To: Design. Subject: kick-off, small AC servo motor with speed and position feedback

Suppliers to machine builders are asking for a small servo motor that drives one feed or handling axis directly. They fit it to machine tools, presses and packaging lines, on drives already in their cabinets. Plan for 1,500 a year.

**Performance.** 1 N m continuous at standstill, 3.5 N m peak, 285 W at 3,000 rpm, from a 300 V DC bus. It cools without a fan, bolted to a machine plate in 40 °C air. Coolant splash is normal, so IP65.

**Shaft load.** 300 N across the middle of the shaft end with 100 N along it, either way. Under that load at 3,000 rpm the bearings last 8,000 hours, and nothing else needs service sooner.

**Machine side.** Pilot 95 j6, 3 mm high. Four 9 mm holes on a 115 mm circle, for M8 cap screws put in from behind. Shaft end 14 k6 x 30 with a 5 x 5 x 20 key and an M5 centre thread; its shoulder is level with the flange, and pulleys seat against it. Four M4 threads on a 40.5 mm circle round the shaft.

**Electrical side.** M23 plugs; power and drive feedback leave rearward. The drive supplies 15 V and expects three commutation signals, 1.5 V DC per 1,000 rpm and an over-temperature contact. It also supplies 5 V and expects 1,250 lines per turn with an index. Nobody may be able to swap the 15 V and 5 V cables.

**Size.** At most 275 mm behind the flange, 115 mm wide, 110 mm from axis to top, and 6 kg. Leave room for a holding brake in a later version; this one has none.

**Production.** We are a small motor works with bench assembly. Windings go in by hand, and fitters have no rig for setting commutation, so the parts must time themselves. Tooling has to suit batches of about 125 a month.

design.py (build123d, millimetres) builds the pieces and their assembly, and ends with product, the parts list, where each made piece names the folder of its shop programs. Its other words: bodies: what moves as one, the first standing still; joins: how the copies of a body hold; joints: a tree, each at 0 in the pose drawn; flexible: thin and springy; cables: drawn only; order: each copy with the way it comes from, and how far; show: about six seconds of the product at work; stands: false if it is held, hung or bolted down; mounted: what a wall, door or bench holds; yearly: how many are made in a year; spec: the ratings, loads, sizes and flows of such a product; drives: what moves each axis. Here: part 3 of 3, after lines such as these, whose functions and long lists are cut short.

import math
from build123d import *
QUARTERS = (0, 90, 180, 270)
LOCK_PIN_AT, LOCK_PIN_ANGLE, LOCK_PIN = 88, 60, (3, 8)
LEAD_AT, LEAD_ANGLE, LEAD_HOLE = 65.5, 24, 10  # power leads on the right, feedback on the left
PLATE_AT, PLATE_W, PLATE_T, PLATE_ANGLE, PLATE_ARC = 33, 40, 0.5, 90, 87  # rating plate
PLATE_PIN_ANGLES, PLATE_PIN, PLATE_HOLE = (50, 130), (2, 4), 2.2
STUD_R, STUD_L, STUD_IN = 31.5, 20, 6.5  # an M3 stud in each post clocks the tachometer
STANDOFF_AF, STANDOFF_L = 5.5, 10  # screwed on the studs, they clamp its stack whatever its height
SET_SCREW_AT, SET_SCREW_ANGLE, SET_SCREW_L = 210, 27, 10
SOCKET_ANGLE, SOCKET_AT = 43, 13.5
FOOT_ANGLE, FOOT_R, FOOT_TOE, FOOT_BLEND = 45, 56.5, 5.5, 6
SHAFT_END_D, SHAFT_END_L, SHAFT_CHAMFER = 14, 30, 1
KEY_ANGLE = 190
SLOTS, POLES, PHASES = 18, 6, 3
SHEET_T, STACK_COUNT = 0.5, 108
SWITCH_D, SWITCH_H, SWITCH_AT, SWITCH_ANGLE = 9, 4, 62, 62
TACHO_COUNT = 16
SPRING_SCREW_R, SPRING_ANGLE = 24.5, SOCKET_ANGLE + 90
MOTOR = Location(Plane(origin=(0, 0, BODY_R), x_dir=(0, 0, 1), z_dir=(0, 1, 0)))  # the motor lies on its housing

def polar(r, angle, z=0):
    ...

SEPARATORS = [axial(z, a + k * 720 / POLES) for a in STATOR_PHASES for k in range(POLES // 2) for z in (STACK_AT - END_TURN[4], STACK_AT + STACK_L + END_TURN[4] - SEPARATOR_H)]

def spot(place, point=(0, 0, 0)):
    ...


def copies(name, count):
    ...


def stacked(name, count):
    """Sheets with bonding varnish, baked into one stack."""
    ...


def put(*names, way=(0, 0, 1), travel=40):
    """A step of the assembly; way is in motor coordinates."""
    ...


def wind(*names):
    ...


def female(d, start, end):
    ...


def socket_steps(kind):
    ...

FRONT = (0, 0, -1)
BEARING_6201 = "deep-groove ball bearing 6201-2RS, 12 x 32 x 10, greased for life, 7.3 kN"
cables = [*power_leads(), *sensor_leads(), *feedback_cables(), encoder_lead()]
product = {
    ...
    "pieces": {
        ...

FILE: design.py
        "Rear bearing inner": {"bought": BEARING_6201, "material": "bearing steel 100Cr6", "finish": "bright steel", "grams": 16},
        "Wave washer": {"bought": "wave spring washer for bearing 6201, 31.6 x 26.4 x 0.4, 50 N", "material": "spring steel", "finish": "bright steel", "grams": 0.744, "flexible": True},
        "Front circlip": {"bought": "shaft circlip DIN 471 17 x 1, groove 16.2 x 1.1", "material": "spring steel", "finish": "blackened spring steel", "grams": 0.833},
        "Rotor circlip": {"bought": "shaft circlip DIN 471 20 x 1.2, groove 19 x 1.3", "material": "spring steel", "finish": "blackened spring steel", "grams": 1.308},
        "Rear circlip": {"bought": "shaft circlip DIN 471 12 x 1, groove 11.5 x 1.1", "material": "spring steel", "finish": "blackened spring steel", "grams": 0.496},
        "Tacho circlip": {"bought": "shaft circlip DIN 471 10 x 1, groove 9.6 x 1.1", "material": "spring steel", "finish": "blackened spring steel", "grams": 0.427},
        "Output key": {"bought": "parallel key DIN6885 A 5 x 5 x 20, steel C45", "material": "steel C45", "finish": "bright steel", "grams": 3.71},
        "Rotor key": {"bought": "parallel key DIN6885 A 6 x 6 x 32, steel C45", "material": "steel C45", "finish": "bright steel", "grams": 8.68},
        "Tacho key": {"bought": "parallel key DIN6885 A 3 x 3 x 10, steel C45", "material": "steel C45", "finish": "bright steel", "grams": 0.66},
        "Lock pin": {"bought": "headless pin 3 x 8 with three full-length grooves, ISO 8740", "material": "steel", "finish": "blackened steel", "grams": 0.44},
        "Dowel": {"bought": "headless locating pin 2.5 x 10 with three half-length grooves, ISO 8745", "material": "steel", "finish": "bright steel", "grams": 0.38},
        "Plate pin": {"bought": "grooved pin 2 x 4, round head, steel, ISO 8746", "material": "mild steel", "finish": "blackened steel", "grams": 0.15},
        "Tacho stud": {"bought": f"ISO4026 M3x{STUD_L}"},
        "Standoff": {"bought": "hexagon standoff M3 x 10, tapped through, 5.5 across flats, brass", "material": "brass", "finish": "brass", "grams": 1.7, "threads": [female(3, (0, 0, 0), (0, 0, STANDOFF_L))]},
        "Box screw": {"bought": "ISO4762 M4x12", "finish": "blackened steel"},
        "Retainer screw": {"bought": "ISO4762 M4x12"},
        "Adapter screw": {"bought": "ISO4762 M3x16", "finish": "blackened steel"},
        "Cover screw": {"bought": f"ISO4026 M4x{SET_SCREW_L}", "finish": "blackened steel"},
        "Board screw": {"bought": "ISO4762 M3x5"},
        "Encoder set screw": {"bought": "ISO4026 M3x4"},
        "Spring screw": {"bought": "ISO4762 M2.5x5"},
        "Spacing washer": {"bought": "ISO7089 M2.5"},
        "Socket screw": {"bought": "ISO4762 M2.5x8", "finish": "blackened steel"},
        "Strip screw": {"bought": "ISO4762 M2.5x10"},
        "Earth washer": {"bought": "spring lock washer M4, DIN 127 B, 4.1 x 7.6 x 0.9", "material": "zinc steel", "finish": "zinc steel", "grams": 0.186},
        "Earth screw": {"bought": "ISO4762 M4x6"},
    },
    "bodies": {
        "frame": ["Front shield-1"],
        "rotor": ["Shaft-1", "Output key-1", "Rotor key-1", "Tacho key-1", "Front circlip-1", "Rotor circlip-1", "Rear circlip-1", "Tacho circlip-1", "Front bearing inner-1", "Rear bearing inner-1",
                  *copies("Rotor end plate", 2), *copies("Rotor lamination", STACK_COUNT), *copies("Magnet", POLES), "Rotor bandage-1",
                  "Tacho hub-1", "Tacho magnet ring-1", "Tacho sleeve-1", "Encoder hub-1", "Encoder set screw-1"],
    },
    "joins": [
        *stacked("Stator lamination", STACK_COUNT), *stacked("Rotor lamination", STACK_COUNT), *stacked("Tacho lamination", TACHO_COUNT),
        *[[sheet, "Housing-1", "press"] for sheet in copies("Stator lamination", STACK_COUNT)],  # shrunk in as one stack, along the lock pin and against a shoulder
        *[[sheet, "Shaft-1", "press"] for sheet in copies("Rotor lamination", STACK_COUNT)],
        *[[liner, "Stator lamination-1", "glue"] for liner in copies("Slot liner", SLOTS)],  # impregnating resin bonds liners, wedges, windings, separators, tubes and switch to all that they touch
        *[[wedge, liner, "glue"] for wedge, liner in zip(copies("Slot wedge", SLOTS), copies("Slot liner", SLOTS))],
        *[[paper, f"Phase winding-{k // POLES + 1}", "glue"] for k, paper in enumerate(copies("Phase separator", len(SEPARATORS)))],
        *[[tube, "Stator lamination-1", "glue"] for tube in copies("Tie tube", 4)],
        *[[f"Phase winding-{k + 1}", f"Slot liner-{2 * k + 1}", "glue"] for k in range(PHASES)],
        *[[tape, "Phase winding-1", "tie"] for tape in copies("End turn tape", 2)],  # round all three phases, and under the thermal switch
        ["Thermal switch-1", "End turn tape-1", "glue"],
        *[[magnet, f"Rotor lamination-{STACK_COUNT // 2}", "glue"] for magnet in copies("Magnet", POLES)],  # along the whole core
        *[[plate, "Shaft-1", "press"] for plate in copies("Rotor end plate", 2)],
        *[["Rotor bandage-1", part, "glue"] for part in (*copies("Magnet", POLES), *copies("Rotor end plate", 2))],  # wound on wet and cured
        *[[ring, "Shaft-1", "press"] for ring in ("Front bearing inner-1", "Rear bearing inner-1")],
        *[[key, "Shaft-1", "press"] for key in ("Output key-1", "Rotor key-1", "Tacho key-1")],  # tight in P9 keyways, drawn at the nominal width
        *[[clip, "Shaft-1", "snap"] for clip in ("Front circlip-1", "Rotor circlip-1", "Rear circlip-1", "Tacho circlip-1")],  # opened with pliers
        ["Shaft seal-1", "Front shield-1", "press"], ["Cable bush-1", "Rear shield-1", "press"],  # their rubber is drawn as it sits in the bore
        *[[pin, "Housing-1", "press"] for pin in ("Lock pin-1", *copies("Dowel", 2), *copies("Plate pin", 2))],  # they grip by their ridges, which aren't drawn; the lock pin is set in sealant
        ["Encoder plug-1", "Encoder body-1", "press"],  # by its friction lock
        *[[grommet, "Housing-1", "snap"] for grommet in copies("Grommet", 2)],
        # Every screw goes in with removable thread locker. It is listed where it also seals a thread that runs through an outer wall
        *[[screw, "Housing-1", "glue"] for screw in copies("Box screw", 4)], *[[screw, "Power box-1", "glue"] for screw in copies("Socket screw", 12)[4:]],
        ["Tacho hub-1", "Shaft-1", "glue"],  # removable retaining compound takes up the play of bore and key
        ["Tacho magnet ring-1", "Tacho hub-1", "glue"], ["Tacho sleeve-1", "Tacho magnet ring-1", "glue"],
        *[[phase, f"Tacho lamination-{TACHO_COUNT - 2}", "glue"] for phase in copies("Tacho winding", PHASES)],  # varnished into the whole stack, whose slots are coated with epoxy
        *[[latch, phase, "glue"] for latch, phase in zip(copies("Hall latch", 3), copies("Tacho winding", PHASES))],  # bedded in epoxy on its own phase's coil, between the flanks of the slot's mouth
        *[[plug, "Feedback board-1", "solder"] for plug in (*copies("Hall plug", 3), "Tacho plug-1", "Drive plug-1")],  # only the header: its plug pulls out
    ],
    "joints": [{"name": "shaft", "type": "hinge", "on": "frame", "moves": "rotor", "at": spot(MOTOR), "axis": [0, -1, 0]}],
    "drives": [{"joint": "shaft", "by": ["Phase winding-1", "Magnet-1"], "rated": 1, "peak": 3.5, "speed": 18000, "brake": False}],  # direct; rated at standstill, as servo motors are: at 3000 rpm it gives 0.94
    "cables": cables,
    "order": [
        {"group": "stator", "steps": [
            *[put(sheet, travel=5) for sheet in copies("Stator lamination", STACK_COUNT)],
            put(*copies("Slot liner", SLOTS), travel=65),
            put(*copies("Slot wedge", SLOTS), travel=65),  # each is drawn in behind its wires, in the same stroke and before the end turns are formed
            *[wind(phase) for phase in copies("Phase winding", PHASES)],
            put(*copies("Phase separator", len(SEPARATORS))[::2], way=FRONT, travel=15), put(*copies("Phase separator", len(SEPARATORS))[1::2], travel=15),
            wind(*copies("End turn tape", 2)),
            put(*copies("Tie tube", 4), travel=130),
            put("Thermal switch-1", way=polar(1, SWITCH_ANGLE), travel=15)]},
        {"group": "housing", "steps": [
            put("Housing-1"), put("Dowel-1", way=FRONT, travel=10), put("Dowel-2", travel=10), put("Lock pin-1", way=polar(1, LOCK_PIN_ANGLE), travel=15),
            put("@stator", travel=145),  # loose by 0.15 in the housing at 180 C: the pin's round flank finds the groove from a degree off, and turns the stack true
            put("Grommet-1", way=polar(1, LEAD_ANGLE), travel=15), put("Grommet-2", way=polar(1, -LEAD_ANGLE), travel=15)]},
        {"group": "core", "steps": [put(sheet, travel=5) for sheet in copies("Rotor lamination", STACK_COUNT)]},
        {"group": "rotor", "steps": [
            put("Shaft-1"), put("Rotor end plate-1", travel=175), put("Rotor key-1", way=polar(1, KEY_ANGLE), travel=15), put("@core", travel=170), put("Rotor end plate-2", travel=125), put("Rotor circlip-1", travel=120),
            *[put(f"Magnet-{k + 1}", way=polar(1, KEY_ANGLE + k * 360 / POLES), travel=20) for k in range(POLES)],
            wind("Rotor bandage-1"),
            put("Rear bearing inner-1", "Rear bearing outer-1", travel=95), put("Rear circlip-1", travel=85),
            put("Tacho key-1", way=polar(1, KEY_ANGLE), travel=10)]},
        {"group": "rear shield", "steps": [put("Rear shield-1"), put("Rear O-ring-1", way=FRONT, travel=15), put("Cable bush-1", way=FRONT, travel=20), put("Wave washer-1", way=FRONT, travel=20)]},
        {"group": "tacho rotor", "steps": [put("Tacho hub-1"), put("Tacho magnet ring-1", travel=15), put("Tacho sleeve-1", travel=15)]},
        {"group": "tacho stator", "steps": [
            *[put(sheet, travel=5) for sheet in copies("Tacho lamination", TACHO_COUNT)],
            *[wind(phase) for phase in copies("Tacho winding", PHASES)],
            put(*copies("Hall latch", 3), travel=15)]},
        {"group": "board", "steps": [put("Feedback board-1"), put(*copies("Hall plug", 3), "Tacho plug-1", "Drive plug-1", travel=10)]},
        {"group": "adapter", "steps": [put("Encoder adapter-1"), put("Adapter O-ring-1", way=FRONT, travel=10)]},
        {"group": "encoder", "steps": [put("Encoder body-1", "Encoder hub-1"), put(*copies("Spacing washer", 2), travel=15), put("Encoder spring-1"), put("Spring screw-1", "Spring screw-2", travel=15)]},
        {"group": "cover", "steps": [
            put("Encoder cover-1"), put("Cover O-ring-1", way=FRONT, travel=10),
            *[put(*names, way=polar(1, SOCKET_ANGLE), travel=30) for names in (["Socket gasket-1"], socket_steps("Signal"), copies("Socket screw", 4))]]},
        {"group": "box", "steps": [
            put("Power box-1"), put("Socket gasket-2", "Socket gasket-3", travel=10), put(*socket_steps("Feedback"), travel=15), put(*socket_steps("Power"), travel=15),
            put(*copies("Socket screw", 12)[4:], travel=30)]},
        *[{"group": f"tie bolt {k}", "steps": [put(f"Tie bolt-{k}"), put(f"Tie washer-{k}", travel=160), put(f"Tie O-ring-{k}", travel=160)]} for k in range(1, 5)],  # the ring keeps the washer on
        # Tightened to: retainer screws 0.5 N m, tie bolts 3, standoffs 0.5, cover screws 0.8, box screws 1.6
        put("Front shield-1"), put("Front O-ring-1", travel=15),
        put("Front bearing inner-1", "Front bearing outer-1", travel=15), put("Bearing retainer-1", travel=10), put(*copies("Retainer screw", 4), travel=15),
        put("@rotor", travel=65),  # pressed in while a tube bears the inner ring from the front
        put("Front circlip-1", way=FRONT, travel=50), put("Shaft seal-1", way=FRONT, travel=45),  # the seal slides over a sleeve that covers the keyway
        put("@housing", travel=230), put("@rear shield", travel=95), *[put(f"@tie bolt {k}", way=FRONT, travel=165) for k in range(1, 5)],
        put("@tacho rotor", travel=70), put("Tacho circlip-1", travel=60),
        put(*copies("Tacho stud", 3)), put("@tacho stator", travel=75), put(*copies("Standoff", 3)),
        put("@board", travel=60), put(*copies("Board screw", 3), travel=20),
        put("@adapter", travel=45), put(*copies("Adapter screw", 4), travel=25),
        put("@encoder"), put("Spring screw-3", "Spring screw-4"), put("Encoder set screw-1", way=polar(1, KEY_ANGLE), travel=20),
        put("Encoder plug-1", way=polar(1, SPRING_ANGLE + 180), travel=6),
        put("@cover"), *[put(f"Cover screw-{k + 1}", way=polar(1, SET_SCREW_ANGLE + a), travel=20) for k, a in enumerate(QUARTERS)],
        *[put(*names, way=(1, 0, 0), travel=25) for names in (["Terminal strip housing-1", "Terminal strip tubes-1", "Terminal strip screws-1"], copies("Strip screw", 2), ["Earth terminal-1"], ["Earth washer-1"], ["Earth screw-1"], ["Box gasket-1"])],
        put("Feedback coupling-1", "Switch coupling-1", way=(1, 0, 0), travel=15),
        put("@box", way=(1, 0, 0), travel=45),  # wired while it lies back on the housing, then swung over
        put("Box screw-1", "Box screw-2", way=polar(1, FOOT_ANGLE), travel=20), put("Box screw-3", "Box screw-4", way=polar(1, -FOOT_ANGLE), travel=20),
        put("Rating plate-1", way=polar(1, PLATE_ANGLE), travel=20), *[put(f"Plate pin-{k + 1}", way=polar(1, a), travel=10) for k, a in enumerate(PLATE_PIN_ANGLES)],
        put("Output key-1", way=polar(1, KEY_ANGLE), travel=10),
    ],
    "show": [{"move": {"shaft": 90}, "seconds": 0.8}, {"move": {"shaft": 180}, "seconds": 0.8}, {"move": {"shaft": -180}, "seconds": 1.4}, {"move": {"shaft": 1080}, "seconds": 3, "steady": True}],
    "stands": False,
    "mounted": ["Front shield-1"],
    "spec": {
        "grams": 4800,
        "volts": 300, "watts": 285, "ip": 65,
        "mates": [["Front shield-1", "PCD 115"]],
        "loads": [{"on": "Shaft-1", "newtons": 300, "way": [0, 0, -1], "at": spot(MOTOR, (0, 0, -SHAFT_END_L / 2))},
                  {"on": "Shaft-1", "newtons": 100, "way": [0, 1, 0], "at": spot(MOTOR, (0, 0, -SHAFT_END_L))},
                  {"joint": "shaft", "newton_metres": 3.5}],
    },
}
